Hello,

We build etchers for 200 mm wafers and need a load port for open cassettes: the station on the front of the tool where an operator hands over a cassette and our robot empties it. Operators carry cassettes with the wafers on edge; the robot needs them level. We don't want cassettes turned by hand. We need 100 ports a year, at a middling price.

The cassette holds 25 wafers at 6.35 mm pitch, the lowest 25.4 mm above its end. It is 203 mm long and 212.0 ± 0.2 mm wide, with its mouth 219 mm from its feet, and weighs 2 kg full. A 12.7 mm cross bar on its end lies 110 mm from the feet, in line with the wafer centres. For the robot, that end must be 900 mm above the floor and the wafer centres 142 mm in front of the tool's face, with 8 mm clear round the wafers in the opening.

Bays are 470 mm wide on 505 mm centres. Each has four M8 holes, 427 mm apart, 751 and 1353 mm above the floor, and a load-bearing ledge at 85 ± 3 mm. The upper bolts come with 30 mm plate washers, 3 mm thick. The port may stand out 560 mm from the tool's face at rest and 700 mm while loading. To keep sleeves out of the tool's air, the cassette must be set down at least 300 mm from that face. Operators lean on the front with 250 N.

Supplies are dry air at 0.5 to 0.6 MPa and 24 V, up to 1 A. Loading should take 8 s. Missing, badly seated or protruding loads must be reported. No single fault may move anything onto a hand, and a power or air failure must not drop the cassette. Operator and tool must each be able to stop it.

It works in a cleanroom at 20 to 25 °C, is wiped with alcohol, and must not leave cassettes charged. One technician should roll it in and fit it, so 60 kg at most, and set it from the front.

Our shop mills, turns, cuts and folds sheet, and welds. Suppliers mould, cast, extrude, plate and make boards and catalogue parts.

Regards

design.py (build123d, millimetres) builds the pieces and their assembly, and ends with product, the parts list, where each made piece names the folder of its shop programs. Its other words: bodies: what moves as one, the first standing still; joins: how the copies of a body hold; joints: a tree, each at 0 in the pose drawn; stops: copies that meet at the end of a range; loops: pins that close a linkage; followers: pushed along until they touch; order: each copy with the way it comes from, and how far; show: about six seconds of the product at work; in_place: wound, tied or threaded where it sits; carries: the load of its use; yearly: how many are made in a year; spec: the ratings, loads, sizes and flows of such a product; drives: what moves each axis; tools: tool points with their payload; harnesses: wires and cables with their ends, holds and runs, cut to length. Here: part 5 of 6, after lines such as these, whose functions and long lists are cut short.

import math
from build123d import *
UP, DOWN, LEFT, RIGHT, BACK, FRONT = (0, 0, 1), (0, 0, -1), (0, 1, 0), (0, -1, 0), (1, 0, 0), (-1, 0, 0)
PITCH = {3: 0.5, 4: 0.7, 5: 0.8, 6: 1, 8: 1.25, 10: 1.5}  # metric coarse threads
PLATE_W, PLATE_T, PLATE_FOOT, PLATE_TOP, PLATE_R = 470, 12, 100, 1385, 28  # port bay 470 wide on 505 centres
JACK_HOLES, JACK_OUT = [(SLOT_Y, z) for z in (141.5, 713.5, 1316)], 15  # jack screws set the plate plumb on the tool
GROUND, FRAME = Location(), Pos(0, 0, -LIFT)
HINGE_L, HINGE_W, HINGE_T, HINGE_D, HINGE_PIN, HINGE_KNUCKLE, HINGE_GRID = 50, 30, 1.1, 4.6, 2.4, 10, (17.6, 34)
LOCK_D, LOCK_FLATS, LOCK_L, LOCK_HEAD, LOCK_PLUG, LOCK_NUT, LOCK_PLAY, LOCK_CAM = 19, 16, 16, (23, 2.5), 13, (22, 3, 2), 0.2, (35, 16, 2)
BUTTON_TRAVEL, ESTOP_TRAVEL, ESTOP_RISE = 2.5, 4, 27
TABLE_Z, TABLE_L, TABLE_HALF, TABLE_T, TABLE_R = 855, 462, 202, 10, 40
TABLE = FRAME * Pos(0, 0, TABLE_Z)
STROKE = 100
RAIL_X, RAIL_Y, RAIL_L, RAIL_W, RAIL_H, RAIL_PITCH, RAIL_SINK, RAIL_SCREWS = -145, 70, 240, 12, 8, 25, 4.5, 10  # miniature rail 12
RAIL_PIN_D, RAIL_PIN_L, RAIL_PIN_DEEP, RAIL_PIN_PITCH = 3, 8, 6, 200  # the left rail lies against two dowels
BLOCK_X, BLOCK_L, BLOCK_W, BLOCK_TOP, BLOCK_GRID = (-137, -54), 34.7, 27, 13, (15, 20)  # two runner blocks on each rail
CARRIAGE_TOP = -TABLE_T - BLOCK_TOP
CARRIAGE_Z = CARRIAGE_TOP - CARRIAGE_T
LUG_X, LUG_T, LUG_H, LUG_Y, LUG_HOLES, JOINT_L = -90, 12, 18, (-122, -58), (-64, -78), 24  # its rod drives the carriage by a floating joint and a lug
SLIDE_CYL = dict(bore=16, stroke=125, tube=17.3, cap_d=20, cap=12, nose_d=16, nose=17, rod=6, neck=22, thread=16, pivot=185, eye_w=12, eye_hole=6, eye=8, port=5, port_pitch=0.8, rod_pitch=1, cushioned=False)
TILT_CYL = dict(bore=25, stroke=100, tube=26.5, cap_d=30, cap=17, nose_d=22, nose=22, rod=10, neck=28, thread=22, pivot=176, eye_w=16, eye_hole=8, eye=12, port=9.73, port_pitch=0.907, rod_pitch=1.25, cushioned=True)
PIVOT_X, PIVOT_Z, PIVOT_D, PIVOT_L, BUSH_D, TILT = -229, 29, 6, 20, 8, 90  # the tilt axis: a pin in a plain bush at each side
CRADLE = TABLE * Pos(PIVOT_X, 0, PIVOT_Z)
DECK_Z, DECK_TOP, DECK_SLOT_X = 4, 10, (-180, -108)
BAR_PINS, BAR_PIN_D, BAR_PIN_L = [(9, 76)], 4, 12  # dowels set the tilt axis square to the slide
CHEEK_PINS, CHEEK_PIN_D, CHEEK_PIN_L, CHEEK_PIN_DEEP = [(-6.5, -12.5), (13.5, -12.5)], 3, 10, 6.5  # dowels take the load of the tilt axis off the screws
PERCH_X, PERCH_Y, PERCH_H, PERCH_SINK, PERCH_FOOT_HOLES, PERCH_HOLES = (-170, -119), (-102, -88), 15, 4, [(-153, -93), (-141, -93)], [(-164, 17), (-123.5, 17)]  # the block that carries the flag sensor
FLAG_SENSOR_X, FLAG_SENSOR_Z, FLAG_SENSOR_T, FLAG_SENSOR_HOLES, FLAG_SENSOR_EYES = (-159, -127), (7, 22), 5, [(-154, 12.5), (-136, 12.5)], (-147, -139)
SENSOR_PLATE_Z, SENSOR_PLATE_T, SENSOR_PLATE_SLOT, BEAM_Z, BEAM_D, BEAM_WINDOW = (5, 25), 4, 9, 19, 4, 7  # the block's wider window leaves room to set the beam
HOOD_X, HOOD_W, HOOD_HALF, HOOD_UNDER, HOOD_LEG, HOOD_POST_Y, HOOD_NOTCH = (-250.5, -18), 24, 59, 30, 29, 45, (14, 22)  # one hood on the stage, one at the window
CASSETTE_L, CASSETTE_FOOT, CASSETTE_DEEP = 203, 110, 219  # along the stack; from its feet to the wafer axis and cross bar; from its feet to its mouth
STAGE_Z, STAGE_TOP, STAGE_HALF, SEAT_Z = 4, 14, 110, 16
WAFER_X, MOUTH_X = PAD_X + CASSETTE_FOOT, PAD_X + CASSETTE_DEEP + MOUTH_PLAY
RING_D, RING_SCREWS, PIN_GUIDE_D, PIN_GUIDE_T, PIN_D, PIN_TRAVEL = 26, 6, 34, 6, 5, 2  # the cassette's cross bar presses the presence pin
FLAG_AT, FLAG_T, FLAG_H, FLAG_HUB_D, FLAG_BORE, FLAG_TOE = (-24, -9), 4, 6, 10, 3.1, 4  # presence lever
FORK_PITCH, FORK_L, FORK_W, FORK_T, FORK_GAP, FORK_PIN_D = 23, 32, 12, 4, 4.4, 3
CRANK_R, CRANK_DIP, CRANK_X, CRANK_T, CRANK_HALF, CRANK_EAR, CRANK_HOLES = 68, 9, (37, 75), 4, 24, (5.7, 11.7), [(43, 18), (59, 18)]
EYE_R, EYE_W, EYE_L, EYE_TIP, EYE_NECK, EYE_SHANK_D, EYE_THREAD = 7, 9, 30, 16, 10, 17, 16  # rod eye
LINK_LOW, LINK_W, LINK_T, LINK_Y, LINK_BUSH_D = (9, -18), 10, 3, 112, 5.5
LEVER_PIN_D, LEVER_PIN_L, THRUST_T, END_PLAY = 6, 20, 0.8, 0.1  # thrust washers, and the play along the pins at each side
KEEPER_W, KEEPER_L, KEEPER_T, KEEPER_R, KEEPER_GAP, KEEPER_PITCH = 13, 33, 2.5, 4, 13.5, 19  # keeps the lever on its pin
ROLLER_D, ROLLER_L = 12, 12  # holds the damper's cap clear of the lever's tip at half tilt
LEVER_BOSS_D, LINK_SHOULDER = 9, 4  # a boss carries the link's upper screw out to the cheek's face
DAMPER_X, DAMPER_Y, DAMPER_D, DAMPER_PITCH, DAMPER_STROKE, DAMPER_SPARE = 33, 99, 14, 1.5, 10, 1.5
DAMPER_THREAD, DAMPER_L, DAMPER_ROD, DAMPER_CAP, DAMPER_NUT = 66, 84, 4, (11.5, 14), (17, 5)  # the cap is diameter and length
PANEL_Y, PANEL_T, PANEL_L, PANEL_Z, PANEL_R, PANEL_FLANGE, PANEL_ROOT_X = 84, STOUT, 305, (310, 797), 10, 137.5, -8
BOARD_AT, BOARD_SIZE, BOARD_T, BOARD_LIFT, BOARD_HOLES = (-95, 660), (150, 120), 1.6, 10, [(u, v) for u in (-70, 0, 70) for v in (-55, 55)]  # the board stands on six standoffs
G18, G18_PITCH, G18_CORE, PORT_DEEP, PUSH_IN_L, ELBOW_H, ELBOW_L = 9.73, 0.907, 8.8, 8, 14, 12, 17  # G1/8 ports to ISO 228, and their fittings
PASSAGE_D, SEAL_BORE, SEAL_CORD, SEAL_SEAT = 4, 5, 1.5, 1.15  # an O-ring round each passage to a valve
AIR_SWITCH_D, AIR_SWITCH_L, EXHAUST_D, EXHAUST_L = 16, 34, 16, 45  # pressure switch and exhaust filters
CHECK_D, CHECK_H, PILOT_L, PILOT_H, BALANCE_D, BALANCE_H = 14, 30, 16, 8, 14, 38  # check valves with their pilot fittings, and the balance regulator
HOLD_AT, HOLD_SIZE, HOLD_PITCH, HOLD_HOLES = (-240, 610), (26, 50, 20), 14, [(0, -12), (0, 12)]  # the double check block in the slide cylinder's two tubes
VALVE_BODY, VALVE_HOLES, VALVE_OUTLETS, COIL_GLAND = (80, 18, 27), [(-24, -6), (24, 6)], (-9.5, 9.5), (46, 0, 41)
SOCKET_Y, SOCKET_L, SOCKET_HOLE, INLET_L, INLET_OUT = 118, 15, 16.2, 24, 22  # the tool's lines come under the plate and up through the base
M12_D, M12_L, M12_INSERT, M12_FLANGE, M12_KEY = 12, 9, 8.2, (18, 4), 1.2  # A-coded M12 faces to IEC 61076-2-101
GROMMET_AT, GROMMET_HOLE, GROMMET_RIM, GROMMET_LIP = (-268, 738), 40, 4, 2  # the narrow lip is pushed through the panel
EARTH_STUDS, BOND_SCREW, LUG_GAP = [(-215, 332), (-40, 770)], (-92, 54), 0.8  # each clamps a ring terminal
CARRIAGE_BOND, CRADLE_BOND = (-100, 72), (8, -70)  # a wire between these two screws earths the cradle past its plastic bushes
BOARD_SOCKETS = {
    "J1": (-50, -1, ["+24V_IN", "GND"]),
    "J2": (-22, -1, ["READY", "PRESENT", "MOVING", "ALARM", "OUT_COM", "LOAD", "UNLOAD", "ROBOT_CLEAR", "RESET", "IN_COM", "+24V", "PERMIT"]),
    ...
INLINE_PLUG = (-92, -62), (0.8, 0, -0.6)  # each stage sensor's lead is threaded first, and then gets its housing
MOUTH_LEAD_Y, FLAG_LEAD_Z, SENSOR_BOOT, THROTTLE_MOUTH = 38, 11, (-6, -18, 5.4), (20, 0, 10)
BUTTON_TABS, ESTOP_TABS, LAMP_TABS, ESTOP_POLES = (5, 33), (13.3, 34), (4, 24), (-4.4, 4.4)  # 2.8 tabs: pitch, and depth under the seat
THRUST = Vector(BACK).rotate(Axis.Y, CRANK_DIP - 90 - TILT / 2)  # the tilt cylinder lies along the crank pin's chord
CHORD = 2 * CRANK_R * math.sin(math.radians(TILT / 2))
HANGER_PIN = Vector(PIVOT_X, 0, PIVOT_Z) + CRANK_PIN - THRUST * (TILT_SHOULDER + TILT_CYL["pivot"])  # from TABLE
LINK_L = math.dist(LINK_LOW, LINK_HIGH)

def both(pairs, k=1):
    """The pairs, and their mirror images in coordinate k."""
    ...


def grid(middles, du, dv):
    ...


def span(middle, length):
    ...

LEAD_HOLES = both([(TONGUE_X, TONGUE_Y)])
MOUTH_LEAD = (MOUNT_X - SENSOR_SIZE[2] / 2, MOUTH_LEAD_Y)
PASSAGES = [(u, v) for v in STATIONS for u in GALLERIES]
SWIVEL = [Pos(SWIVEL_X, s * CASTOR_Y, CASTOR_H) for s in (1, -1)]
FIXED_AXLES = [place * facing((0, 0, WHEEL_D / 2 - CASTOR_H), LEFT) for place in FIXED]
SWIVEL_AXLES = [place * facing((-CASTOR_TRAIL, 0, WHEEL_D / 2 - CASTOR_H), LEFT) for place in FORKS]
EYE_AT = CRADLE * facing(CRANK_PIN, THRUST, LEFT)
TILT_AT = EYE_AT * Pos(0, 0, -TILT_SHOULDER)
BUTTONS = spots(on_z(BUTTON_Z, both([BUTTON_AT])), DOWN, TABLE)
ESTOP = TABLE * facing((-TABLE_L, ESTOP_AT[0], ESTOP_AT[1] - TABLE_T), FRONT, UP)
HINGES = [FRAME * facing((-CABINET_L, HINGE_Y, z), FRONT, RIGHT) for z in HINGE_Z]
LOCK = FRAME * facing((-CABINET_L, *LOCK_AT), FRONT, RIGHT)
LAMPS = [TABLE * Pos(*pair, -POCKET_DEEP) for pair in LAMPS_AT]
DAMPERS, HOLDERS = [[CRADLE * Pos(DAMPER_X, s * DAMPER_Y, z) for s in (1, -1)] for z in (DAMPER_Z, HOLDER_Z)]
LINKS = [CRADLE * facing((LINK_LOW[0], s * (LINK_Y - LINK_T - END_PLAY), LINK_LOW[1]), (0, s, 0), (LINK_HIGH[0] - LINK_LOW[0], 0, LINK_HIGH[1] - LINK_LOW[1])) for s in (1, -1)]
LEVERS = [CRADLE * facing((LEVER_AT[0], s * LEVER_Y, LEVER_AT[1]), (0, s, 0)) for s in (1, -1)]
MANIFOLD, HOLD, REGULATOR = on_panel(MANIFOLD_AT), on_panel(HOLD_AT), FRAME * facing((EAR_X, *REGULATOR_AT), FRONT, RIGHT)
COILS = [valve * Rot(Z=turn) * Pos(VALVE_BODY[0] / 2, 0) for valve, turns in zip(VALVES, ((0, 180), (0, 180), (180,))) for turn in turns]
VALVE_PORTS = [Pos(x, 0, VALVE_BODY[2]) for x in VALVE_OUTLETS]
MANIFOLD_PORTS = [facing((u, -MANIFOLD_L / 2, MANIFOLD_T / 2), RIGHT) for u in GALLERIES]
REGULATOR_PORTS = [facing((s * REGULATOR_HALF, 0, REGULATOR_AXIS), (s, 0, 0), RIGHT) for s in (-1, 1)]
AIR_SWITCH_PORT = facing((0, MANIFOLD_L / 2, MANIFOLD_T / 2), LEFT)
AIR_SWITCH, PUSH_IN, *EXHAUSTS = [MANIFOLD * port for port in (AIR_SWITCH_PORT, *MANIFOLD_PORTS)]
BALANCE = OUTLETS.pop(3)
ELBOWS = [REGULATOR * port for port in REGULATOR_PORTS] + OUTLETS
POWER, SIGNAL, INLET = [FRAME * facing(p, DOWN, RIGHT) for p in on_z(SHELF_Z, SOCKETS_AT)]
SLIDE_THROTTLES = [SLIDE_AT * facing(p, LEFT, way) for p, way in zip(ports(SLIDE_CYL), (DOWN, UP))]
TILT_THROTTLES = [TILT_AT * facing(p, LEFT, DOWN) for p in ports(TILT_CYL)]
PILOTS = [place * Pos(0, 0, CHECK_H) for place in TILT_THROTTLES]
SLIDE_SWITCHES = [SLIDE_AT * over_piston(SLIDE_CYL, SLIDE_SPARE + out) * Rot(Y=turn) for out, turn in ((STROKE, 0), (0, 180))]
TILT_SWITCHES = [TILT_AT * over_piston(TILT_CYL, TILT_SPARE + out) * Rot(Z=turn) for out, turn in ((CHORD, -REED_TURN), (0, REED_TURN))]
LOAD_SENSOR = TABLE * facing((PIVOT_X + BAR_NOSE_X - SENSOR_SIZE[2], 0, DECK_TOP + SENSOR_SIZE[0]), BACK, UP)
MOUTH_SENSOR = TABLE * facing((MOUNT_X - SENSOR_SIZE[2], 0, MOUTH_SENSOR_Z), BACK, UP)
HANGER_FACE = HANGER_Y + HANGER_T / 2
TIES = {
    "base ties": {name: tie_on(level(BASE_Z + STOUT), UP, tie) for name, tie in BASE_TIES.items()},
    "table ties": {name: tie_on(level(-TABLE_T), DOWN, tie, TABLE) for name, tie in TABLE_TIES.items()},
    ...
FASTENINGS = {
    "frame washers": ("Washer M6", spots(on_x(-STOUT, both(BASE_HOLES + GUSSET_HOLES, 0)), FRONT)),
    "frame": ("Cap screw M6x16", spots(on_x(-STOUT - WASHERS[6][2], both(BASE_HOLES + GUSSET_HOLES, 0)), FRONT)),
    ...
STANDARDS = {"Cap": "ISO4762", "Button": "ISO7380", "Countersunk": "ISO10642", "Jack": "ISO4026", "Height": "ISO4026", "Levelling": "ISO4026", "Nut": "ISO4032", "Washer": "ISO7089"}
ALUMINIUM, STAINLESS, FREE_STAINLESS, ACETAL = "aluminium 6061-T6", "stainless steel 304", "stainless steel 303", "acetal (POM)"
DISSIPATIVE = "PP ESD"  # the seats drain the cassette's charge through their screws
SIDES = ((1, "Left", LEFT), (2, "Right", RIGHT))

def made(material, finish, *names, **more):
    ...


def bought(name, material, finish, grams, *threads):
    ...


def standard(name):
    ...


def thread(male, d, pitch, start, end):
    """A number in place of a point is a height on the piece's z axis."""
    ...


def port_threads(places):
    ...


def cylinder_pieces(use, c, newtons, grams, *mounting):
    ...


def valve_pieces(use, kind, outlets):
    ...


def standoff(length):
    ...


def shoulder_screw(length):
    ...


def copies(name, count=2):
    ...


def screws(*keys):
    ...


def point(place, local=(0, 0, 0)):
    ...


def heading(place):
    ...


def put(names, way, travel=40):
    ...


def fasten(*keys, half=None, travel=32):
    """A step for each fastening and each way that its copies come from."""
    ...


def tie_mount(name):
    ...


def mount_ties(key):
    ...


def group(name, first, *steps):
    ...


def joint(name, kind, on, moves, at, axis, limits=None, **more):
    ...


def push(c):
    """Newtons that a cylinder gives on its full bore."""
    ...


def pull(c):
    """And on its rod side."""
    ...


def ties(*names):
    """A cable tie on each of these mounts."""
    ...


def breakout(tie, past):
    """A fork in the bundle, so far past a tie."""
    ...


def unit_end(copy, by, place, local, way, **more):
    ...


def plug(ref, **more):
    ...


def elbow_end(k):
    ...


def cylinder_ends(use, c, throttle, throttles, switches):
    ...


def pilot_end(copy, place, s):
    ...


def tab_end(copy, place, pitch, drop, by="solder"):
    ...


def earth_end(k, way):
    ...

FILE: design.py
def inline_end(k, outward, **more):
    """One half of the plug pair beside a hanger, where the stage parts from the carriage."""
    (x, z), way = INLINE_PLUG
    return unit_end(f"Hanger-{k}", "JST SM 3", TABLE, (x, (3 - 2 * k) * (HANGER_FACE + 4), z), Vector(way) * outward, row=list(Vector(way).cross(Vector(LEFT))), **more)


def down_tongue(k):
    return [point(TABLE, (*LEAD_HOLES[k - 1], z)) for z in (DECK_TOP, 0, -TABLE_T, CARRIAGE_TOP, CARRIAGE_Z)]


def check_end(k, s):
    """A mouth of the check block's line k: toward the cylinder (1) or the valve (-1)."""
    return unit_end("Slide check block-1", "fitting", HOLD, (span(0, HOLD_PITCH)[k - 1], s * HOLD_SIZE[1] / 2, HOLD_SIZE[2] / 2), (0, s, 0))


def via(x, y, z):
    return point(FRAME, (x, y, z))


def unit_wires(ref, first, unit, amps, *colours):
    """Single wires from a socket's pins, from the first on, to a unit's tabs."""
    return [[BOARD_SOCKETS[ref][2][first + k - 1], f"{ref}.{first + k}", f"{unit}.{k + 1}", f"AWG24 {colour}", amps] for k, colour in enumerate(colours)]


def air_tube(start, finish):
    return {"kind": "PU hose 4x2.5", "d": 4, "from": start, "to": finish}


def unit_cable(signal, unit, kind, d, amps, colours=("brown", "blue")):
    """A unit's cable, from the board's pin for its signal and the supply pins beside it."""
    ref, nets = next((ref, nets) for ref, (_, _, nets) in BOARD_SOCKETS.items() if signal in nets)
    first = nets.index(signal)
    return {"kind": kind, "d": d, "from": ref, "to": unit, "cores": [[nets[first + k - 1], str(first + k), str(k + 1), colour, amps] for k, colour in enumerate(colours)]}


def pigtail(signal):
    kind, d, amps, colours = SENSOR_LEAD
    return {"kind": kind, "d": d, "from": "plug", "to": "sensor", "cores": [[net, str(k), str(k), colour, amps] for k, (net, colour) in enumerate(zip(("+24V", signal, "GND"), colours), 1)]}


REED_LEAD, COIL_LEAD = ("2x0.14 robot cable", 2.7, 0.01), ("2x0.25 cable", 3.8, 0.1)
SENSOR_LEAD = ("3x0.14 robot cable", 3, 0.03, ("brown", "black", "blue"))
COIL_COUNTS = {"Slide": 2, "Tilt": 2, "Release": 1}
COIL_COPIES = [name for use, count in COIL_COUNTS.items() for name in copies(f"{use} valve coil", count)]
M12_COLOURS = ["brown", "blue", "white", "green", "pink", "yellow", "black", "grey", "red", "violet", "orange", "red-blue"]

HARNESSES = [
    {"name": "Tool sockets", "after": "@controls",
     "ends": {"power": unit_end("Power connector-1", "lead", POWER, (0, 0, -SOCKET_L), DOWN), "signal": unit_end("Signal connector-1", "lead", SIGNAL, (0, 0, -SOCKET_L), DOWN),
              "earth": earth_end(0, BACK), "J1": plug("J1"), "J2": plug("J2")},
     "holds": {**ties("sockets", "corner", "riser"), "fork": breakout("sockets", -20)},
     "runs": [["signal", 60, "fork", 20, "sockets", 120, "corner", 133, "riser", 82, "J2"], ["power", 95, "fork"], ["riser", 67, "J1"], ["power", 45, "earth"]],
     "wires": [["+24V_IN", "power.1", "J1.1", "AWG22 brown", 0.7], ["GND", "power.3", "J1.2", "AWG22 blue", 0.7], ["FE", "power.4", "earth.1", "AWG22 green-yellow"],
               *[[net, f"signal.{k}", f"J2.{k}", f"AWG26 {colour}", 0.06 if net in ("+24V", "PERMIT") else 0.02] for k, (net, colour) in enumerate(zip(BOARD_SOCKETS["J2"][2], M12_COLOURS), 1)]]},
    {"name": "Valve coils", "after": "@controls",
     "ends": {"J6": plug("J6"), "pressure": unit_end("Pressure switch-1", "lead", AIR_SWITCH, (0, 0, AIR_SWITCH_L), UP),
              **{f"coil {k}": unit_end(name, "lead", place, COIL_GLAND, BACK) for k, (name, place) in enumerate(zip(COIL_COPIES, COILS), 1)}},
     "holds": ties("front coils", "rear coils"),
     "runs": [["coil 1", 112, via(-246, 126, 505), "front coils", 115, "J6"], ["coil 3", 134, via(-254, 128, 492), "front coils"],
              ["coil 2", 112, via(-34, 126, 505), "rear coils", 100, "J6"], ["coil 4", 134, via(-26, 128, 492), "rear coils"],
              ["coil 5", 148, via(-18, 134, 480), "rear coils"], ["pressure", 58, "J6"]],
     "cables": [*[unit_cable(signal, f"coil {k}", *COIL_LEAD) for k, signal in enumerate(("DOCK", "UNDOCK", "LOWER", "RAISE", "RELEASE"), 1)], unit_cable("AIR_OK", "pressure", *SENSOR_LEAD)]},
    {"name": "Air supply", "after": "@controls",
     "ends": {"bulkhead": unit_end("Air inlet-1", "fitting", INLET, (0, 0, -INLET_L), DOWN), "filter": elbow_end(1)},
     "runs": [["bulkhead", 100, "filter"]],
     "cables": [air_tube("bulkhead", "filter")]},
    {"name": "Regulated air", "after": "@controls",
     "ends": {"regulator": elbow_end(2), "manifold": unit_end("Tube fitting-1", "fitting", PUSH_IN, (0, 0, PUSH_IN_L), UP)},
     "holds": ties("supply"),
     "runs": [["regulator", 85, "supply", 125, "manifold"]],
     "cables": [air_tube("regulator", "manifold")]},
    *[{"name": name, "after": "@controls", "ends": {"valve": elbow_end(2 + k), "check": check_end(k, -1)}, "runs": [["valve", length, "check"]], "cables": [air_tube("valve", "check")]}
      for k, name, length in ((1, "Undock air", 148), (2, "Dock air", 143))],
    {"name": "Pilot air", "after": "@tilt cylinder",
     "ends": {"elbow": pilot_end("Pilot elbow-1", PILOTS[0], 1), "tee": pilot_end("Pilot tee-1", PILOTS[1], -1)},
     "runs": [["elbow", 117, "tee"]],
     "cables": [air_tube("elbow", "tee")]},
    {"name": "Mouth sensor", "after": "@table",
     "ends": {"J5": plug("J5", fitted_in_place=True), "sensor": unit_end("Photo sensor-2", "lead", MOUTH_SENSOR, SENSOR_BOOT, RIGHT)},
     "holds": ties("mouth"),
     "runs": [["sensor", 146, point(TABLE, (*MOUTH_LEAD, 0)), point(TABLE, (*MOUTH_LEAD, -TABLE_T)), via(-20, 60, 818), via(-21, 90, 805), "mouth", 90, "J5"]],
     "cables": [unit_cable("PROTRUDING", "sensor", *SENSOR_LEAD)]},
    {"name": "Load sensor", "after": "@stage base",
     "ends": {"sensor": unit_end("Photo sensor-1", "lead", LOAD_SENSOR, SENSOR_BOOT, RIGHT), "plug": inline_end(1, -1, fitted_in_place=True),
              "cradle": unit_end("Stage plate-1", "ring M3", CRADLE, (*CRADLE_BOND, STAGE_Z), LEFT, row=list(DOWN)),
              "carriage": unit_end("Carriage-1", "ring M3", TABLE, (*CARRIAGE_BOND, CARRIAGE_Z), FRONT, row=list(DOWN), fitted_in_place=True)},
     "holds": {**ties("axis", "bar", "load"), "fork": {"at": point(TABLE, (*LEAD_HOLES[0], CARRIAGE_Z - 3)), "along": list(DOWN)}},
     "runs": [["sensor", 47, "bar", 44, "load", 110, via(-135, 40, 878), *down_tongue(1), "fork", 34, "plug"], ["cradle", 70, "axis", 50, "bar"], ["fork", 42, "carriage"]],
     "wires": [["FE", "carriage.1", "cradle.1", "AWG22 flex green-yellow"]],
     "cables": [pigtail("LOADED")]},
    {"name": "Flag sensor", "after": "@stage base",
     "ends": {"sensor": unit_end("Flag sensor-1", "lead", TABLE, (FLAG_SENSOR_X[1], PERCH_Y[0] - SENSOR_PLATE_T - FLAG_SENSOR_T / 2, FLAG_LEAD_Z), BACK), "plug": inline_end(2, -1, fitted_in_place=True)},
     "holds": ties("flag"),
     "runs": [["sensor", 48, via(-113, -100, 869), "flag", 125, via(-116, -50, 879), *down_tongue(2), "plug"]],
     "cables": [pigtail("SEATED")]},
    {"name": "Table and stage", "after": "@table",

     "ends": {"J3": plug("J3"), "J4": plug("J4", fitted_in_place=True), "J7": plug("J7"), "earth": earth_end(1, FRONT), **{f"check {k}": check_end(k, 1) for k in (1, 2)}, "outlet 3": elbow_end(5),
              "outlet 4": unit_end("Balance regulator-1", "fitting", BALANCE, THROTTLE_MOUTH, BACK), "outlet 5": elbow_end(6), "pilot": pilot_end("Pilot tee-1", PILOTS[1], 1),
              **{f"lamp {k}": tab_end(f"Lamp-{k}", place, *LAMP_TABS) for k, place in enumerate(LAMPS, 1)},
              **{f"button {k}": tab_end(f"Push button-{k}", place, *BUTTON_TABS, "spade 2.8") for k, place in enumerate(BUTTONS, 1)},
              **{f"stop {k}": tab_end("Emergency stop contacts-1", ESTOP * Pos(0, pole), *ESTOP_TABS, "spade 2.8") for k, pole in enumerate(ESTOP_POLES, 1)},
              **cylinder_ends("Slide", SLIDE_CYL, "speed controller", SLIDE_THROTTLES, SLIDE_SWITCHES), **cylinder_ends("Tilt", TILT_CYL, "check valve", TILT_THROTTLES, TILT_SWITCHES),
              "load sensor": inline_end(1, 1, mates="Load sensor.plug"), "flag sensor": inline_end(2, 1, mates="Flag sensor.plug"),
              "bond": unit_end("Carriage-1", "ring M4", TABLE, (*BOND_SCREW, CARRIAGE_Z), BACK, row=list(DOWN))},
     "holds": {**ties(*TIES["table ties"], *TIES["hanger ties"], "loop", "entry", "trunk", "board", "stage", "tubes high", "tubes low"),
               "tube fork": breakout("trunk", 15), "plug fork": breakout("board", 15)},
     "runs": [
         # Under the table
         ["lamp 1", 55, "lamps"], ["lamp 2", 65, "lamps"], ["lamp 3", 85, "lamps"], ["lamps", 60, "front", 63, "table"],
         ["button 1", 140, via(-392, 140, 813), "left hand", 70, "front"], ["stop 1", 135, "left hand"], ["stop 2", 135, "left hand"],
         ["button 2", 115, via(-392, -140, 813), "right hand", 80, "lamps"],
         ["slide reed 1", 80, "slide"], ["slide reed 2", 80, "slide"], ["slide port 1", 110, "slide"], ["slide port 2", 110, "slide"],
         ["slide", 113, "table", 121, via(-330, 95, 800), "entry", 61, "trunk"],
         # Under the carriage, and the hanging loop that follows the slide
         ["load sensor", 29, "left hanger", 135, via(-58, 28, 685), "strap top", 57, "strap"], ["flag sensor", 29, "right hanger", 75, "right toe", 135, via(-42, -28, 655), "strap"],
         ["bond", 72, via(-72, 45, 800), "left hanger"],
         ["tilt reed 1", 210, via(-56, -14, 706), via(-44, -12, 655), "strap"], ["tilt reed 2", 70, "strap top"],
         ["tilt port 1", 235, via(-88, 16, 716), via(-62, 18, 660), "strap"], ["tilt port 2", 90, "strap"], ["pilot", 88, "strap"],
         {"via": ["strap", 510, via(-67, 28, 480), via(-163, 45, 442), via(-265, 64, 520), "loop"], "cover": "spiral"},
         ["loop", 145, via(-283, 71, 712), via(GROMMET_AT[0], PANEL_Y, GROMMET_AT[1]), via(-250, 103, 765), "trunk"],
         # On the panel
         ["trunk", 15, "tube fork", 44, "board", 15, "plug fork", 40, "stage", 82, "J4"], ["plug fork", 62, "J3"], ["board", 62, "J7"], ["stage", 67, "earth"],
         ["tube fork", 72, "tubes high", 140, "tubes low"],
         ["tubes high", 105, "check 1"], ["tubes high", 115, "check 2"], ["tubes low", 145, via(-125, 138, 520), "outlet 3"], ["tubes low", 120, "outlet 4"], ["tubes low", 148, "outlet 5"]],
     "wires": [*[wire for k, colour in enumerate(("green", "yellow", "red")) for wire in unit_wires("J3", 1 + 2 * k, f"lamp {k + 1}", 0.015, "brown", colour)],
               *unit_wires("J3", 7, "button 1", 0.03, "brown", "white", "pink"), *unit_wires("J3", 10, "button 2", 0.03, "brown", "grey", "violet"),
               *unit_wires("J7", 1, "stop 1", 0.03, "orange", "black"), *unit_wires("J7", 3, "stop 2", 0.03, "orange", "blue"),
               ["FE", "earth.1", "bond.1", "AWG20 flex green-yellow"]],
     "cables": [unit_cable("DOCKED", "slide reed 1", *REED_LEAD), unit_cable("UNDOCKED", "slide reed 2", *REED_LEAD), unit_cable("TILTED", "tilt reed 1", *REED_LEAD), unit_cable("UPRIGHT", "tilt reed 2", *REED_LEAD),
                unit_cable("LOADED", "load sensor", *SENSOR_LEAD), unit_cable("SEATED", "flag sensor", *SENSOR_LEAD),
                *[air_tube(f"check {k}", f"slide port {k}") for k in (1, 2)], *[air_tube(f"outlet {k}", port) for k, port in enumerate(("tilt port 1", "tilt port 2", "pilot"), 3)]]},
]

FIXED_CASTOR, SWIVEL_CASTOR = "fixed castor, rubber 50 x 18, plate 60 x 60, 70 high, 40 kg", "swivel castor, top plate 60 x 60, 50 x 18 rubber, 40 kg"
RAIL_SET = "profile rail and two carriages miniature 12, standard, 240 long, 2.84 kN"
DAMPER = "adjustable oil damper M14 x 1.5, stroke 10, with return spring and cap"
PUSH_BUTTON = "panel push button 16 mm, momentary, flush, changeover contact on 2.8 tabs, 3 A"
EMERGENCY_STOP = "mushroom emergency stop for a 16 mm hole, head 30, twist release, two NC contacts on 2.8 tabs"
HINGE, CAM_LOCK = "butt hinge 50 x 30 x 1.1, stainless, 2 screws a leaf, 6 kg a pair", "cam lock 19 x 16, cam 35, 2 keys, keyed alike"

product = {
    "name": "200 mm wafer cassette load port",
    "yearly": 100,
    "pieces": {
        **made(ALUMINIUM, "aluminium", "Mounting plate", threads=[thread(False, 6, 1, (0, y, z), (PLATE_T, y, z)) for y, z in both(JACK_HOLES, 0)]),
        **made(ALUMINIUM, "#dcded6 anodised", "Table"),
        **made(ALUMINIUM, "aluminium", "Stage plate", "Stage base", "Carriage", "Stop bracket"),
        **made(ALUMINIUM, "aluminium", "Docking block", "Sensor mount", "Tongue", "Hanger", "Cylinder bracket", "Drive lug", "Pivot bar", "Left pivot cheek", "Right pivot cheek", "Sensor block",
               "Left side bar", "Right side bar", "Left arm foot", "Right arm foot", "Left side guide", "Right side guide", "Rear guide", "Crank", "Lever fork", "Damper holder"),
        **made(ALUMINIUM, "black anodised", "Left arm", "Right arm"),
        **made(STAINLESS, "stainless steel", "Slot plate", "Base", "Left gusset", "Right gusset", "Castor channel", "Left table bracket", "Right table bracket", "Handle stay", "Cabinet cover", "Skirt",
               "Skirt floor", "Access cover", "Sensor hood", "Sensor plate", "Seat plate", "Tab", "Presence lever", "Side link", "Lever keeper", "Control panel", "Loop strap"),
        **made(FREE_STAINLESS, "stainless steel", "Handle", "Panel pillar", "Hanger pin", "Rest post", "Crank pin", "Presence pin", "Damper lever", "Roller"),
        **made(FREE_STAINLESS, "stainless steel", "Rod eye", threads=[thread(False, TILT_CYL["rod"], TILT_CYL["rod_pitch"], -EYE_L, EYE_THREAD - EYE_L)]),
        **made(ALUMINIUM, "aluminium", "Valve manifold", threads=port_threads([*MANIFOLD_PORTS, AIR_SWITCH_PORT])),
        **made(ACETAL, "white plastic", "Left corner block", "Right corner block", "Pin guide", "Hanger sleeve"),
        **made(DISSIPATIVE, "white plastic", "Pad"),
        **made(DISSIPATIVE, "light grey plastic", "Cross bar guide"),
        **made("FR4", "green plastic", "Control board"),
        **made(STAINLESS, "stainless steel", "Cabinet door", "Button bracket", "Table shim"),
        **made(ALUMINIUM, "aluminium", "Door strike"),
        **{part: standard(f"{STANDARDS[part.split()[0]]} {part.split()[-1]}") for part, _ in FASTENINGS.values()},
        "Stop nut": standard("ISO4035 M8"),
        "Nose nut": standard("ISO4035 M16x1.5"),
        "Slide rod nut": standard("ISO4035 M6"),
        "Tilt rod nut": standard("ISO4035 M10x1.25"),
        "Hanger clip": standard("DIN6799 6"),
        "Crank clip": standard("DIN6799 5"),
        "Pivot pin": standard(f"ISO2338 {PIVOT_D}x{PIVOT_L}"),
        "Lever pin": bought(f"hardened dowel pin to ISO 8734, {LEVER_PIN_D} x {LEVER_PIN_L}", "stainless steel 440C", "ground steel", 4.4),
        "Fork pin": standard(f"ISO2338 {FORK_PIN_D}x{FORK_W}"),
        "Bar pin": standard(f"ISO2338 {BAR_PIN_D}x{BAR_PIN_L}"),
        "Cheek pin": standard(f"ISO2338 {CHEEK_PIN_D}x{CHEEK_PIN_L}"),
        "Rail pin": standard(f"ISO2338 {RAIL_PIN_D}x{RAIL_PIN_L}"),
        "Valve seal": {"bought": f"ORING {SEAL_BORE}x{SEAL_CORD}", "material": "rubber NBR", "finish": "black rubber"},
        "Lead bush": bought("push-in rubber cable bush, bore 5, for a 6.5 mm hole", "rubber EPDM", "black rubber", 0.15),
        "Tie mount": bought("cable tie mount 15 x 10, screw fixing M3", "PA6", "black plastic", 0.7),
        "Short standoff": standoff(HOOD_UNDER - DECK_TOP),
        "Long standoff": standoff(HOOD_UNDER),
        "Board standoff": standoff(BOARD_LIFT),
        "Link screw": shoulder_screw(LINK_SHOULDER),
        "Roller screw": shoulder_screw(ROLLER_L),
        "Link washer": bought("PTFE washer 4.1 x 8 x 0.8", "PTFE", "white plastic", 0.07),
        "Lever washer": bought("PTFE washer 6.1 x 10 x 0.8", "PTFE", "white plastic", 0.1),
        "Keeper spacer": bought(f"spacer sleeve 3.2 x 5 x {KEEPER_GAP}", STAINLESS, "stainless steel", 1.2),
        "Pivot bush": bought("flanged plain bush 6 x 8 x 6, flange 12, plastic", "filled pa6 with solid lubricant", "dark grey plastic", 0.28),
        "Link bush": bought("plain sleeve bush 4 x 5.5 x 3, plastic", "filled pa6 with solid lubricant", "dark grey plastic", 0.05),
        "Lever bush": bought("wrapped composite bush 6 x 8 x 6, bronze with PTFE lining", "bronze", "brass", 1),
        "Eye bush": bought("flanged plain bush 6 x 8 x 10, flange 12, plastic", "filled pa6 with solid lubricant", "dark grey plastic", 0.4),
        "Fixed castor": bought(FIXED_CASTOR, "zinc steel", "zinc steel", 101),
        "Fixed castor wheel": bought(FIXED_CASTOR, "rubber", "grey", 36),
        "Swivel castor": bought(SWIVEL_CASTOR, "zinc steel", "zinc steel", 86),
        "Swivel castor fork": bought(SWIVEL_CASTOR, "zinc steel", "zinc steel", 93),
        "Swivel castor wheel": bought(SWIVEL_CASTOR, "rubber", "grey", 33),
        "Rail": bought(RAIL_SET, "stainless steel 440C", "ground steel", 156),
        "Rail block": bought(RAIL_SET, "stainless steel 440C", "ground steel", 34, *[thread(False, 3, 0.5, (x, y, BLOCK_TOP), (x, y, BLOCK_TOP - 3.5)) for x, y in grid([(0, 0)], *BLOCK_GRID)]),
        **cylinder_pieces("Slide", SLIDE_CYL, 121, (92, 44), thread(True, SLIDE_CYL["nose_d"], 1.5, 0, SLIDE_CYL["nose"])),
        **cylinder_pieces("Tilt", TILT_CYL, 295, (205, 124)),
        "Slide speed controller": bought("dual flow control elbow M5, meter-in and meter-out, 4 mm tube", "PBT and brass", "light grey plastic", 12, thread(True, 5, PITCH[5], 0, -4)),
        "Tilt check valve": bought("pilot-operated check valve G1/8 with one throttle for meter-in and meter-out, hand bleed, 4 mm tube, pilot M5", "PBT and brass", "light grey plastic", 32,
                                   thread(True, G18, G18_PITCH, 0, -4), thread(False, 5, PITCH[5], CHECK_H, CHECK_H - 5)),
        "Slide check block": bought("double pilot-operated check valve block, cross-piloted, with hand bleed, 4 mm tubes, 0.15 to 0.8 MPa", "PBT and brass", "light grey plastic", 45),
        "Pilot elbow": bought("push-in swivel elbow M5, 4 mm tube, 10 bar", "PBT and brass", "light grey plastic", 3.5, thread(True, 5, PITCH[5], 0, -4)),
        "Pilot tee": bought("push-in swivel tee M5, 4 mm tube, 10 bar", "PBT and brass", "light grey plastic", 5, thread(True, 5, PITCH[5], 0, -4)),
        "Floating joint": bought("floating joint M6, 0.5 mm and 5 degrees of float", STAINLESS, "stainless steel", 25, thread(True, 6, 1, 0, -10), thread(False, 6, 1, JOINT_L, JOINT_L - 9)),
        "Stop bolt": bought("stop bolt M8 x 20 with urethane buffer", STAINLESS, "stainless steel", 12, thread(True, 8, 1.25, -6, -26)),
        "Damper": bought(DAMPER, "steel", "black plastic", 65, thread(True, DAMPER_D, DAMPER_PITCH, 0, DAMPER_THREAD)),
        "Damper plunger": bought(DAMPER, "steel", "chrome", 4),
        "Damper cap": bought(DAMPER, ACETAL, "white plastic", 2),
        "Damper nut": bought("thin lock nut M14 x 1.5, 17 across flats", "steel", "blackened steel", 4, thread(False, DAMPER_D, DAMPER_PITCH, 0, DAMPER_NUT[1])),
        "Photo sensor": bought("photoelectric sensor 10.8 x 31 x 20, reflective, narrow beam with background suppression, 300 mm, PNP 24 V, with lead", "ABS", "dark grey plastic", 13),
        "Flag sensor": bought("flat reflective sensor 32 x 15 x 5, 30 mm, PNP 24 V", "PBT", "#c9bfae plastic", 6),
        "Push button": bought(PUSH_BUTTON, STAINLESS, "stainless steel", 13.7, thread(True, 16, 1, 0, -15)),
        "Push button cap": bought(PUSH_BUTTON, STAINLESS, "blackened steel", 2.3),
        "Push button nut": bought("panel nut M16 x 1", "brass", "nickel", 2.4, thread(False, 16, 1, 0, 3)),
        "Emergency stop": bought(EMERGENCY_STOP, "PA66", "yellow plastic", 5, thread(True, 16, 1, 0, -9.5)),
        "Emergency stop head": bought(EMERGENCY_STOP, "PA66", "red plastic", 6),
        "Emergency stop contacts": bought(EMERGENCY_STOP, "PA66", "black plastic", 5),
        "Hinge fixed leaf": bought(HINGE, STAINLESS, "stainless steel", 10),
        "Hinge door leaf": bought(HINGE, STAINLESS, "stainless steel", 7.3),
        "Cam lock barrel": bought(CAM_LOCK, "zinc die-cast", "chrome", 17.6, thread(True, LOCK_D, 1, 0, -LOCK_L)),
        "Cam lock plug": bought(CAM_LOCK, "zinc die-cast, with a zinc steel cam", "zinc steel", 22.5),
        "Cam lock nut": bought(CAM_LOCK, "zinc steel", "zinc steel", 3.2, thread(False, LOCK_D, 1, -LOCK_NUT[2], -sum(LOCK_NUT[1:]))),
        "Hole plug": bought("hole plug 16 mm, flat head 20, panel 0.8 to 3.2", "PA66", "black plastic", 0.95),
        "Lamp": bought("LED panel lamp 20 x 12, M8 x 0.75, 24 V 15 mA", "PC", "white plastic", 4, thread(True, 8, 0.75, 0, -18)),
        "Lamp nut": bought("panel nut M8 x 0.75", "brass", "nickel", 1, thread(False, 8, 0.75, 0, 3)),
        **valve_pieces("Slide", "5/3 exhaust centre", VALVE_PORTS),
        **valve_pieces("Tilt", "5/3 exhaust centre", VALVE_PORTS),
        **valve_pieces("Release", "3/2 normally closed", VALVE_PORTS[1:]),
        "Tube fitting": bought("push-in fitting G1/8, 4 mm tube, 10 bar", "brass", "nickel", 7, thread(True, G18, G18_PITCH, 0, -6)),
        "Tube elbow": bought("push-in swivel elbow G1/8, 4 mm tube, 10 bar", "PBT and brass", "light grey plastic", 8, thread(True, G18, G18_PITCH, 0, -6)),
        "Pressure switch": bought("electronic pressure switch G1/8, to 10 bar, on above 3 bar, PNP 24 V, with lead", STAINLESS, "stainless steel", 28, thread(True, G18, G18_PITCH, 0, -6)),
        "Exhaust filter": bought("cleanroom exhaust filter G1/8, 0.01 um, 16 x 45", "PC and hollow fibre", "white plastic", 9, thread(True, G18, G18_PITCH, 0, -6)),
        "Balance regulator": bought("pressure regulator elbow G1/8 with reverse flow, 4 mm tube, 0.1 to 0.8 MPa", "PBT and brass", "light grey plastic", 23, thread(True, G18, G18_PITCH, 0, -4)),
        "Filter regulator": bought("filter regulator G1/8 with gauge and bracket, 5 um, 0.05 to 0.7 MPa", "aluminium", "light grey paint", 220, *port_threads(REGULATOR_PORTS)),
        "Power connector": bought("M12 panel receptacle, A-coded, 4 pins, male, 24 V 4 A", "brass", "nickel", 21, thread(True, 16, 1.5, 0, -SOCKET_L), thread(True, M12_D, 1, M12_FLANGE[1], M12_FLANGE[1] + M12_L)),
        "Signal connector": bought("M12 panel receptacle, A-coded, 12 poles, female, 30 V 1.5 A", "brass", "nickel", 22, thread(True, 16, 1.5, 0, -SOCKET_L), thread(False, M12_D, 1, M12_FLANGE[1], M12_FLANGE[1] - M12_L)),
        "Air inlet": bought("bulkhead shut-off valve 3/2, venting, lockable, M16 x 1.5, 6 mm to 4 mm tube", "brass", "nickel", 45, thread(True, 16, 1.5, 0, -INLET_L)),
        "Panel nut": bought("panel nut M16 x 1.5", "brass", "nickel", 2.8, thread(False, 16, 1.5, 0, 3)),
        "Grommet": bought("rubber grommet 32 x 40, for 3 mm sheet", "rubber EPDM", "black rubber", 6),
    },
    "bodies": {
        "frame": ["Mounting plate-1"],
        "stage": ["Carriage-1", *copies("Rail block", 4), *copies("Tongue"), *copies("Hanger"), "Hanger pin-1", "Hanger clip-1", *copies("Hanger sleeve"), "Slide piston rod-1", "Floating joint-1",
                  "Slide rod nut-1", "Drive lug-1", "Stage base-1", "Pivot bar-1", "Left pivot cheek-1", "Right pivot cheek-1", *copies("Pivot bush"), *copies("Rest post"), "Sensor block-1", "Sensor plate-1", "Flag sensor-1",
                  *copies("Bar pin"), *copies("Cheek pin", 4), "Photo sensor-1", "Sensor hood-1", *copies("Short standoff"), *copies("Link screw"), *copies("Link washer"), *screws("hoods")[::2],
                  *screws("blocks", "tongues", "hangers", "lug", "deck", "posts", "bar", "perch", "sensor plate", "flag sensor", "load sensor", "cheeks"),
                  "Loop strap-1", *copies("Lead bush"), *map(tie_mount, [*TIES["deck ties"], *TIES["hanger ties"]]), *screws("strap", "bond", "carriage bond", "deck ties", "hanger ties")],
        "cradle": ["Stage plate-1", "Seat plate-1", *[f"{hand} {piece}-1" for _, hand, _ in SIDES for piece in ("side bar", "arm foot", "arm", "corner block", "side guide")],
                   *copies("Pivot pin"), *copies("Pad", 4), *copies("Tab"), *copies("Cross bar guide"), "Rear guide-1", "Crank-1", "Crank pin-1", "Crank clip-1", "Pin guide-1", "Lever fork-1", "Fork pin-1",
                   *copies("Lever pin"), *copies("Lever washer"), *copies("Keeper spacer", 4), *copies("Lever keeper"), *copies("Damper holder"), *copies("Damper"), *copies("Damper nut"),
                   *screws("side bars", "knuckles", "feet", "arms", "pads", "tabs", "holders", "keepers", "corners", "side guides", "hbar guides", "rear guide", "ring", "fork", "crank", "cradle bond")],
        "tilt barrel": ["Tilt cylinder-1", *copies("Tilt check valve"), "Pilot elbow-1", "Pilot tee-1", *copies("Tilt reed switch"), *copies("Tilt switch band")],
        "tilt rod": ["Tilt piston rod-1", "Rod eye-1", "Tilt rod nut-1", "Eye bush-1"],
        "presence pin": ["Presence pin-1"],
        "presence lever": ["Presence lever-1"],
        "door": ["Cabinet door-1", *copies("Hinge door leaf"), "Cam lock barrel-1", "Cam lock nut-1", *screws("door leaves", "door leaf nuts")],
        "lock plug": ["Cam lock plug-1"],
        "stop head": ["Emergency stop head-1"],
        **{f"button cap {k}": [f"Push button cap-{k}"] for k in (1, 2)},
        **{f"link {k}": [f"Side link-{k}", f"Link bush-{2 * k - 1}", f"Link bush-{2 * k}"] for k in (1, 2)},
        **{f"lever {k}": [*[f"{piece}-{k}" for piece in ("Damper lever", "Roller screw", "Roller", "Button screw M3x4")], f"Lever bush-{2 * k - 1}", f"Lever bush-{2 * k}",
                          f"Link screw-{k + 2}", f"Link washer-{k + 2}"] for k in (1, 2)},
        **{f"plunger {k}": [f"Damper plunger-{k}", f"Damper cap-{k}"] for k in (1, 2)},
        **{f"rear wheel {k}": [f"Fixed castor wheel-{k}"] for k in (1, 2)},
        **{f"fork {k}": [f"Swivel castor fork-{k}"] for k in (1, 2)},
        **{f"front wheel {k}": [f"Swivel castor wheel-{k}"] for k in (1, 2)},
    },
    "joins": [
        ["Eye bush-1", "Rod eye-1", "press"],
        ["Fork pin-1", "Lever fork-1", "press"],
        ["Hole plug-1", "Table-1", "snap"],
        ["Emergency stop contacts-1", "Emergency stop-1", "snap"],
        *[[pin, "Table-1", "press"] for pin in copies("Rail pin")],
        *[[pin, "Stage base-1", "press"] for pin in copies("Bar pin")],
        *[[pin, "Pivot bar-1", "press"] for pin in copies("Cheek pin", 4)],
        *[[bush, seat, "press"] for bush, seat in zip(copies("Lead bush", 3), ("Stage base-1", "Stage base-1", "Table-1"))],
        *[[f"Link bush-{k}", f"Side link-{(k + 1) // 2}", "press"] for k in (1, 2, 3, 4)],
        *[[f"Lever bush-{k}", f"Damper lever-{(k + 1) // 2}", "press"] for k in (1, 2, 3, 4)],
        *[[f"Pivot bush-{k}", f"{hand} pivot cheek-1", "press"] for k, hand, _ in SIDES],
        *[[f"Pivot pin-{k}", f"{hand} side bar-1", "press"] for k, hand, _ in SIDES],
        *[[f"Lever pin-{k}", f"{hand} arm-1", "press"] for k, hand, _ in SIDES],
        *[[f"{use} switch band-{k}", held, "clamp"] for use in ("Slide", "Tilt") for k in (1, 2) for held in (f"{use} cylinder-1", f"{use} reed switch-{k}")],
    ],
    "joints": [
        joint("slide", "slide", "frame", "stage", point(TABLE, (RAIL_X, 0, CARRIAGE_TOP)), FRONT, (0, STROKE)),
        joint("tilt", "hinge", "stage", "cradle", point(CRADLE), RIGHT, (0, TILT)),
        joint("cylinder swing", "hinge", "stage", "tilt barrel", point(TABLE, HANGER_PIN), LEFT),
        joint("tilt stroke", "slide", "tilt barrel", "tilt rod", point(TILT_AT), heading(TILT_AT), (0, CHORD)),
        joint("presence", "slide", "cradle", "presence pin", point(CRADLE, (WAFER_X, 0, STAGE_Z)), DOWN, (0, PIN_TRAVEL), holds_by="load"),
        joint("flag", "hinge", "cradle", "presence lever", point(CRADLE, (WAFER_X, *FLAG_AT)), FRONT, (0, 5)),
        joint("emergency stop", "slide", "frame", "stop head", point(ESTOP), BACK, (0, ESTOP_TRAVEL)),
        *[joint(f"button {k}", "slide", "frame", f"button cap {k}", point(BUTTONS[k - 1]), UP, (0, BUTTON_TRAVEL)) for k in (1, 2)],
        joint("door", "hinge", "frame", "door", point(HINGES[0], (0, 0, HINGE_D / 2)), DOWN, (0, 170), after={"lock": 90}, holds_by="hand"),
        joint("lock", "hinge", "door", "lock plug", point(LOCK), FRONT, (0, 90)),
        *[joint(f"link swing {k}", "hinge", "stage", f"link {k}", point(LINKS[k - 1]), RIGHT) for k in (1, 2)],
        *[joint(f"lever swing {k}", "hinge", "cradle", f"lever {k}", point(LEVERS[k - 1]), RIGHT) for k in (1, 2)],
        *[joint(f"damper {k}", "slide", "cradle", f"plunger {k}", point(DAMPERS[k - 1]), UP, (DAMPER_SPARE - DAMPER_STROKE, DAMPER_SPARE)) for k in (1, 2)],
        *[joint(f"rear wheel {k}", "hinge", "frame", f"rear wheel {k}", point(FIXED_AXLES[k - 1]), LEFT) for k in (1, 2)],
        *[joint(f"swivel {k}", "hinge", "frame", f"fork {k}", point(SWIVEL[k - 1]), UP) for k in (1, 2)],
        *[joint(f"front wheel {k}", "hinge", f"fork {k}", f"front wheel {k}", point(SWIVEL_AXLES[k - 1]), heading(SWIVEL_AXLES[k - 1])) for k in (1, 2)],
    ],
    "loops": [
        {"between": ["tilt rod", "cradle"], "at": point(EYE_AT), "axis": list(LEFT)},
        *[{"between": [f"link {k}", f"lever {k}"], "at": point(LINKS[k - 1], (LINK_L, 0, LINK_T / 2)), "axis": list(LEFT)} for k in (1, 2)],
    ],
    "followers": [
        {"joint": "flag", "between": ["Presence lever-1", "Presence pin-1"], "toward": -1},
        *[{"joint": f"damper {k}", "between": [f"Damper cap-{k}", f"Roller-{k}"], "toward": -1} for k in (1, 2)],
    ],
    "stops": [
        {"joint": "slide", "at": 0, "between": ["Carriage-1", "Stop bolt-2"]},
        {"joint": "slide", "at": STROKE, "between": ["Carriage-1", "Stop bolt-1"]},
        {"joint": "tilt", "at": 0, "between": ["Left side bar-1", "Rest post-1"]},
        {"joint": "tilt", "at": TILT, "between": ["Left arm foot-1", "Pivot bar-1"]},
        {"joint": "presence", "at": 0, "between": ["Presence pin-1", "Pin guide-1"]},
    ],
    # Rated on the rod side and at the crank's shortest lever. The tilt cylinder pushes no harder than it pulls, and lands in its own air cushions.
    # Its brake is the pair of check valves screwed into its ports, which shut when power, air or a tube fails.
    # The slide's brake is its check block, which keeps the air in the cylinder, and with it the stage on its stop bolt, when power or air fails.
    "drives": [
        {"joint": "slide", "by": ["Slide cylinder-1", "Slide piston rod-1"], "rated": round(pull(SLIDE_CYL)), "peak": round(push(SLIDE_CYL)), "speed": 80, "brake": True},
        {"joint": "tilt", "by": ["Tilt cylinder-1", "Tilt piston rod-1"], "rated": round(pull(TILT_CYL) * CHORD / 2000, 1), "peak": round(pull(TILT_CYL) * CRANK_R / 1000, 1), "speed": 45, "brake": True},
    ],
    "tools": [{"on": "Stage plate-1", "at": point(CRADLE, (WAFER_X, 0, SEAT_Z + CASSETTE_L / 2)), "payload_kg": 2}],  # the middle of a full cassette
    "carries": [{"on": copies("Cross bar guide"), "newtons": 20}],
    # Supplies, both from the tool, under the plate and up through the base to the shelf behind the cabinet's door:
    #   24 V DC, 0.7 A: power connector, J1, 1.5 A fuse and reverse guard on the board. Its earth pin goes to the panel's lower stud; the upper stud bonds the carriage, and the carriage the cradle.
    #   Dry air: venting shut-off, filter regulator at 0.4 MPa, manifold; the exhausts leave by two cleanroom filters. At rest every valve shuts its supply port, so turning the air on moves nothing.
    #     The pressure switch on the manifold reports to J6: under 0.3 MPa the board drops the coils.
    # Five coils (0.1 A each, three at once at most) have two-core cables to J6, and a driver each. A coil opens the outlet at its own end of the valve: DOCK and LOWER drive the rods out, UNDOCK and RAISE draw them in.
    #   Slide valve: at rest it vents both tubes, and the check block shuts; the meter-in needles hold a restart to the set speed.
    #   Tilt valve: at rest it vents both tubes. It feeds the full bore through the balance regulator at 0.335 MPa, and fills the exhaust side before each swing.
    #     The check valves' needles meter the air in as well as out, so the thrust falls with the load as the cradle nears its balance.
    #   Release valve: its coil RELEASE opens the check valves on the tilt cylinder. The bleed buttons on these and on the check block empty the cylinders for service.
    # J3: three lamps (15 mA), the two hold-to-run buttons and the slide's two reed switches. Each button pulls in a force-guided relay in the coils' supply, and its other contact tells the processor.
    # J4, through the hanging loop with the tilt cylinder's three tubes: its two reed switches, the load sensor and the flag sensor. J5: the sensor at the cassette's mouth, set to see as far as the top wafer.
    # J2 and the signal connector: four reports and four commands through optocouplers, and the tool's permit loop. Nothing moves unless current flows in ROBOT_CLEAR.
    # J7: the permit loop runs on through the emergency stop's two contacts to two more force-guided relays in the coils' supply; after a stop the port reports an alarm and waits for a reset.
    "harnesses": HARNESSES,
    "order": [
        {"put": ["Mounting plate-1"]},
        put("Docking block-1", FRONT), *fasten("dock"),
        put("Base-1", FRONT), put(["Left gusset-1", "Right gusset-1"], UP), *fasten("frame washers", "frame", "height"), *mount_ties("base ties"),
        *[step for k in (1, 2) for step in (
            group(f"castors {k}", f"Castor channel-{k}", put([f"Fixed castor-{k}", f"Fixed castor wheel-{k}"], DOWN),
                  put([f"Swivel castor-{k}", f"Swivel castor fork-{k}", f"Swivel castor wheel-{k}"], DOWN), *fasten("castors", "castor nuts", half=k, travel=70)),
            put(f"@castors {k}", DOWN))],
        *fasten("channels", "channel nuts", travel=20),
        group("controls", "Control panel-1", put("Grommet-1", LEFT), *mount_ties("panel ties"),
              put(copies("Board standoff", len(BOARD_HOLES)), LEFT), put("Control board-1", LEFT), *fasten("board", "earth", "earth nuts"),
              group("valve bank", "Valve manifold-1", put(["Tube fitting-1", *copies("Exhaust filter")], DOWN), put("Pressure switch-1", UP), put(copies("Valve seal", len(PASSAGES)), LEFT),
                    *[put([f"{use} valve-1", *copies(f"{use} valve coil", count)], LEFT, 60) for use, count in COIL_COUNTS.items()], *fasten("valves", travel=40),
                    *[put(fitting, LEFT) for fitting in (*copies("Tube elbow", len(ELBOWS))[2:], "Balance regulator-1")]),
              put("@valve bank", LEFT), put("Slide check block-1", LEFT), *fasten("check block"),
              group("regulator", "Filter regulator-1", put("Tube elbow-1", LEFT), put("Tube elbow-2", RIGHT)), put("@regulator", FRONT),
              *fasten("manifold", "manifold nuts", "regulator", "regulator nuts"),
              put(["Power connector-1", "Signal connector-1", "Air inlet-1"], DOWN), put(copies("Panel nut", 3), UP, 30)),
        put("@controls", FRONT, 380), *fasten("panel"), *fasten("earth lugs", half=1, travel=160),
        put(["Left table bracket-1", "Right table bracket-1"], FRONT), *fasten("bracket washers", "brackets"), put("Panel pillar-1", FRONT), *fasten("pillar"),
        put(copies("Slot plate"), FRONT), *fasten("slot plates", "jacks", "jack washers", "jack nuts"),
        put(copies("Handle"), FRONT), *fasten("handles"), *[put(f"Handle stay-{k}", way) for k, _, way in SIDES], *fasten("handle ends", "stays", "stay nuts"),
        *[step for k, _, way in SIDES for step in (
            group(f"button {k}", f"Button bracket-{k}", put([f"Push button-{k}", f"Push button cap-{k}"], DOWN), put(f"Push button nut-{k}", UP)), put(f"@button {k}", way))],
        *fasten("button brackets", travel=12), put(copies("Table shim", 4), UP),
        group("table", "Table-1",
              put(copies("Rail pin"), DOWN), put(copies("Rail"), DOWN), *fasten("rails"), put(["Rail block-2", "Rail block-4"], FRONT, RAIL_L), put(["Rail block-1", "Rail block-3"], FRONT, RAIL_L),
              put("Hole plug-1", UP), put(copies("Lamp", 3), UP), put(copies("Lamp nut", 3), DOWN), *mount_ties("table ties"),

              group("carriage", "Carriage-1", put(copies("Hanger"), DOWN), *fasten("hangers"), put(copies("Tongue"), UP), *fasten("tongues"),
                    group("tilt cylinder", ["Tilt cylinder-1", "Tilt piston rod-1"], put("Tilt rod nut-1", THRUST), put("Rod eye-1", THRUST), put("Eye bush-1", LEFT),
                          put(copies("Tilt check valve") + copies("Tilt reed switch"), heading(TILT_THROTTLES[0])), put(["Pilot elbow-1", "Pilot tee-1"], heading(PILOTS[0])),
                          {"put": copies("Tilt switch band"), "in_place": "wound"}),
                    put("@tilt cylinder", -THRUST, 260), put(copies("Hanger sleeve"), -THRUST), put("Hanger pin-1", LEFT, 70), put("Hanger clip-1", FRONT, 15),
                    put("Loop strap-1", LEFT), *fasten("strap"), *mount_ties("hanger ties")),
              put("@carriage", DOWN, 80), *fasten("blocks"),
              *[step for k, way in ((1, BACK), (2, FRONT)) for step in (
                  group(f"stop {k}", f"Stop bolt-{k}", put(f"Stop nut-{k}", -Vector(way)), put(f"Stop bracket-{k}", -Vector(way))), put(f"@stop {k}", DOWN))],
              *fasten("stops"),
              group("slide cylinder", ["Slide cylinder-1", "Slide piston rod-1"], put("Cylinder bracket-1", BACK, 150), put("Nose nut-1", BACK, 150), put("Slide rod nut-1", BACK),
                    put("Floating joint-1", BACK), put("Drive lug-1", BACK), put(copies("Slide speed controller"), DOWN),
                    put(copies("Slide reed switch"), UP), {"put": copies("Slide switch band"), "in_place": "wound"}),
              put("@slide cylinder", DOWN, 60), *fasten("nose", "lug"),
              put("Access cover-1", UP), *fasten("access"),
              group("mouth sensor", "Sensor mount-1", put("Photo sensor-2", FRONT), *fasten("mouth sensor")), put("@mouth sensor", UP), *fasten("mount"),
              put("Lead bush-3", UP), put(copies("Long standoff"), UP),
              group("stage base", "Stage base-1", put(copies("Bar pin"), UP),
                    put([*copies("Rest post"), "Pivot bar-1", "Sensor block-1", *copies("Short standoff"), *copies("Lead bush")], UP), *fasten("posts", "bar", "perch"),
                    *[put([f"Cheek pin-{2 * k - 1}", f"Cheek pin-{2 * k}"], way) for k, _, way in SIDES],
                    put("Photo sensor-1", FRONT), *fasten("load sensor"),
                    put("Sensor plate-1", RIGHT), *fasten("sensor plate"), put("Flag sensor-1", RIGHT), *fasten("flag sensor"), *mount_ties("deck ties")),
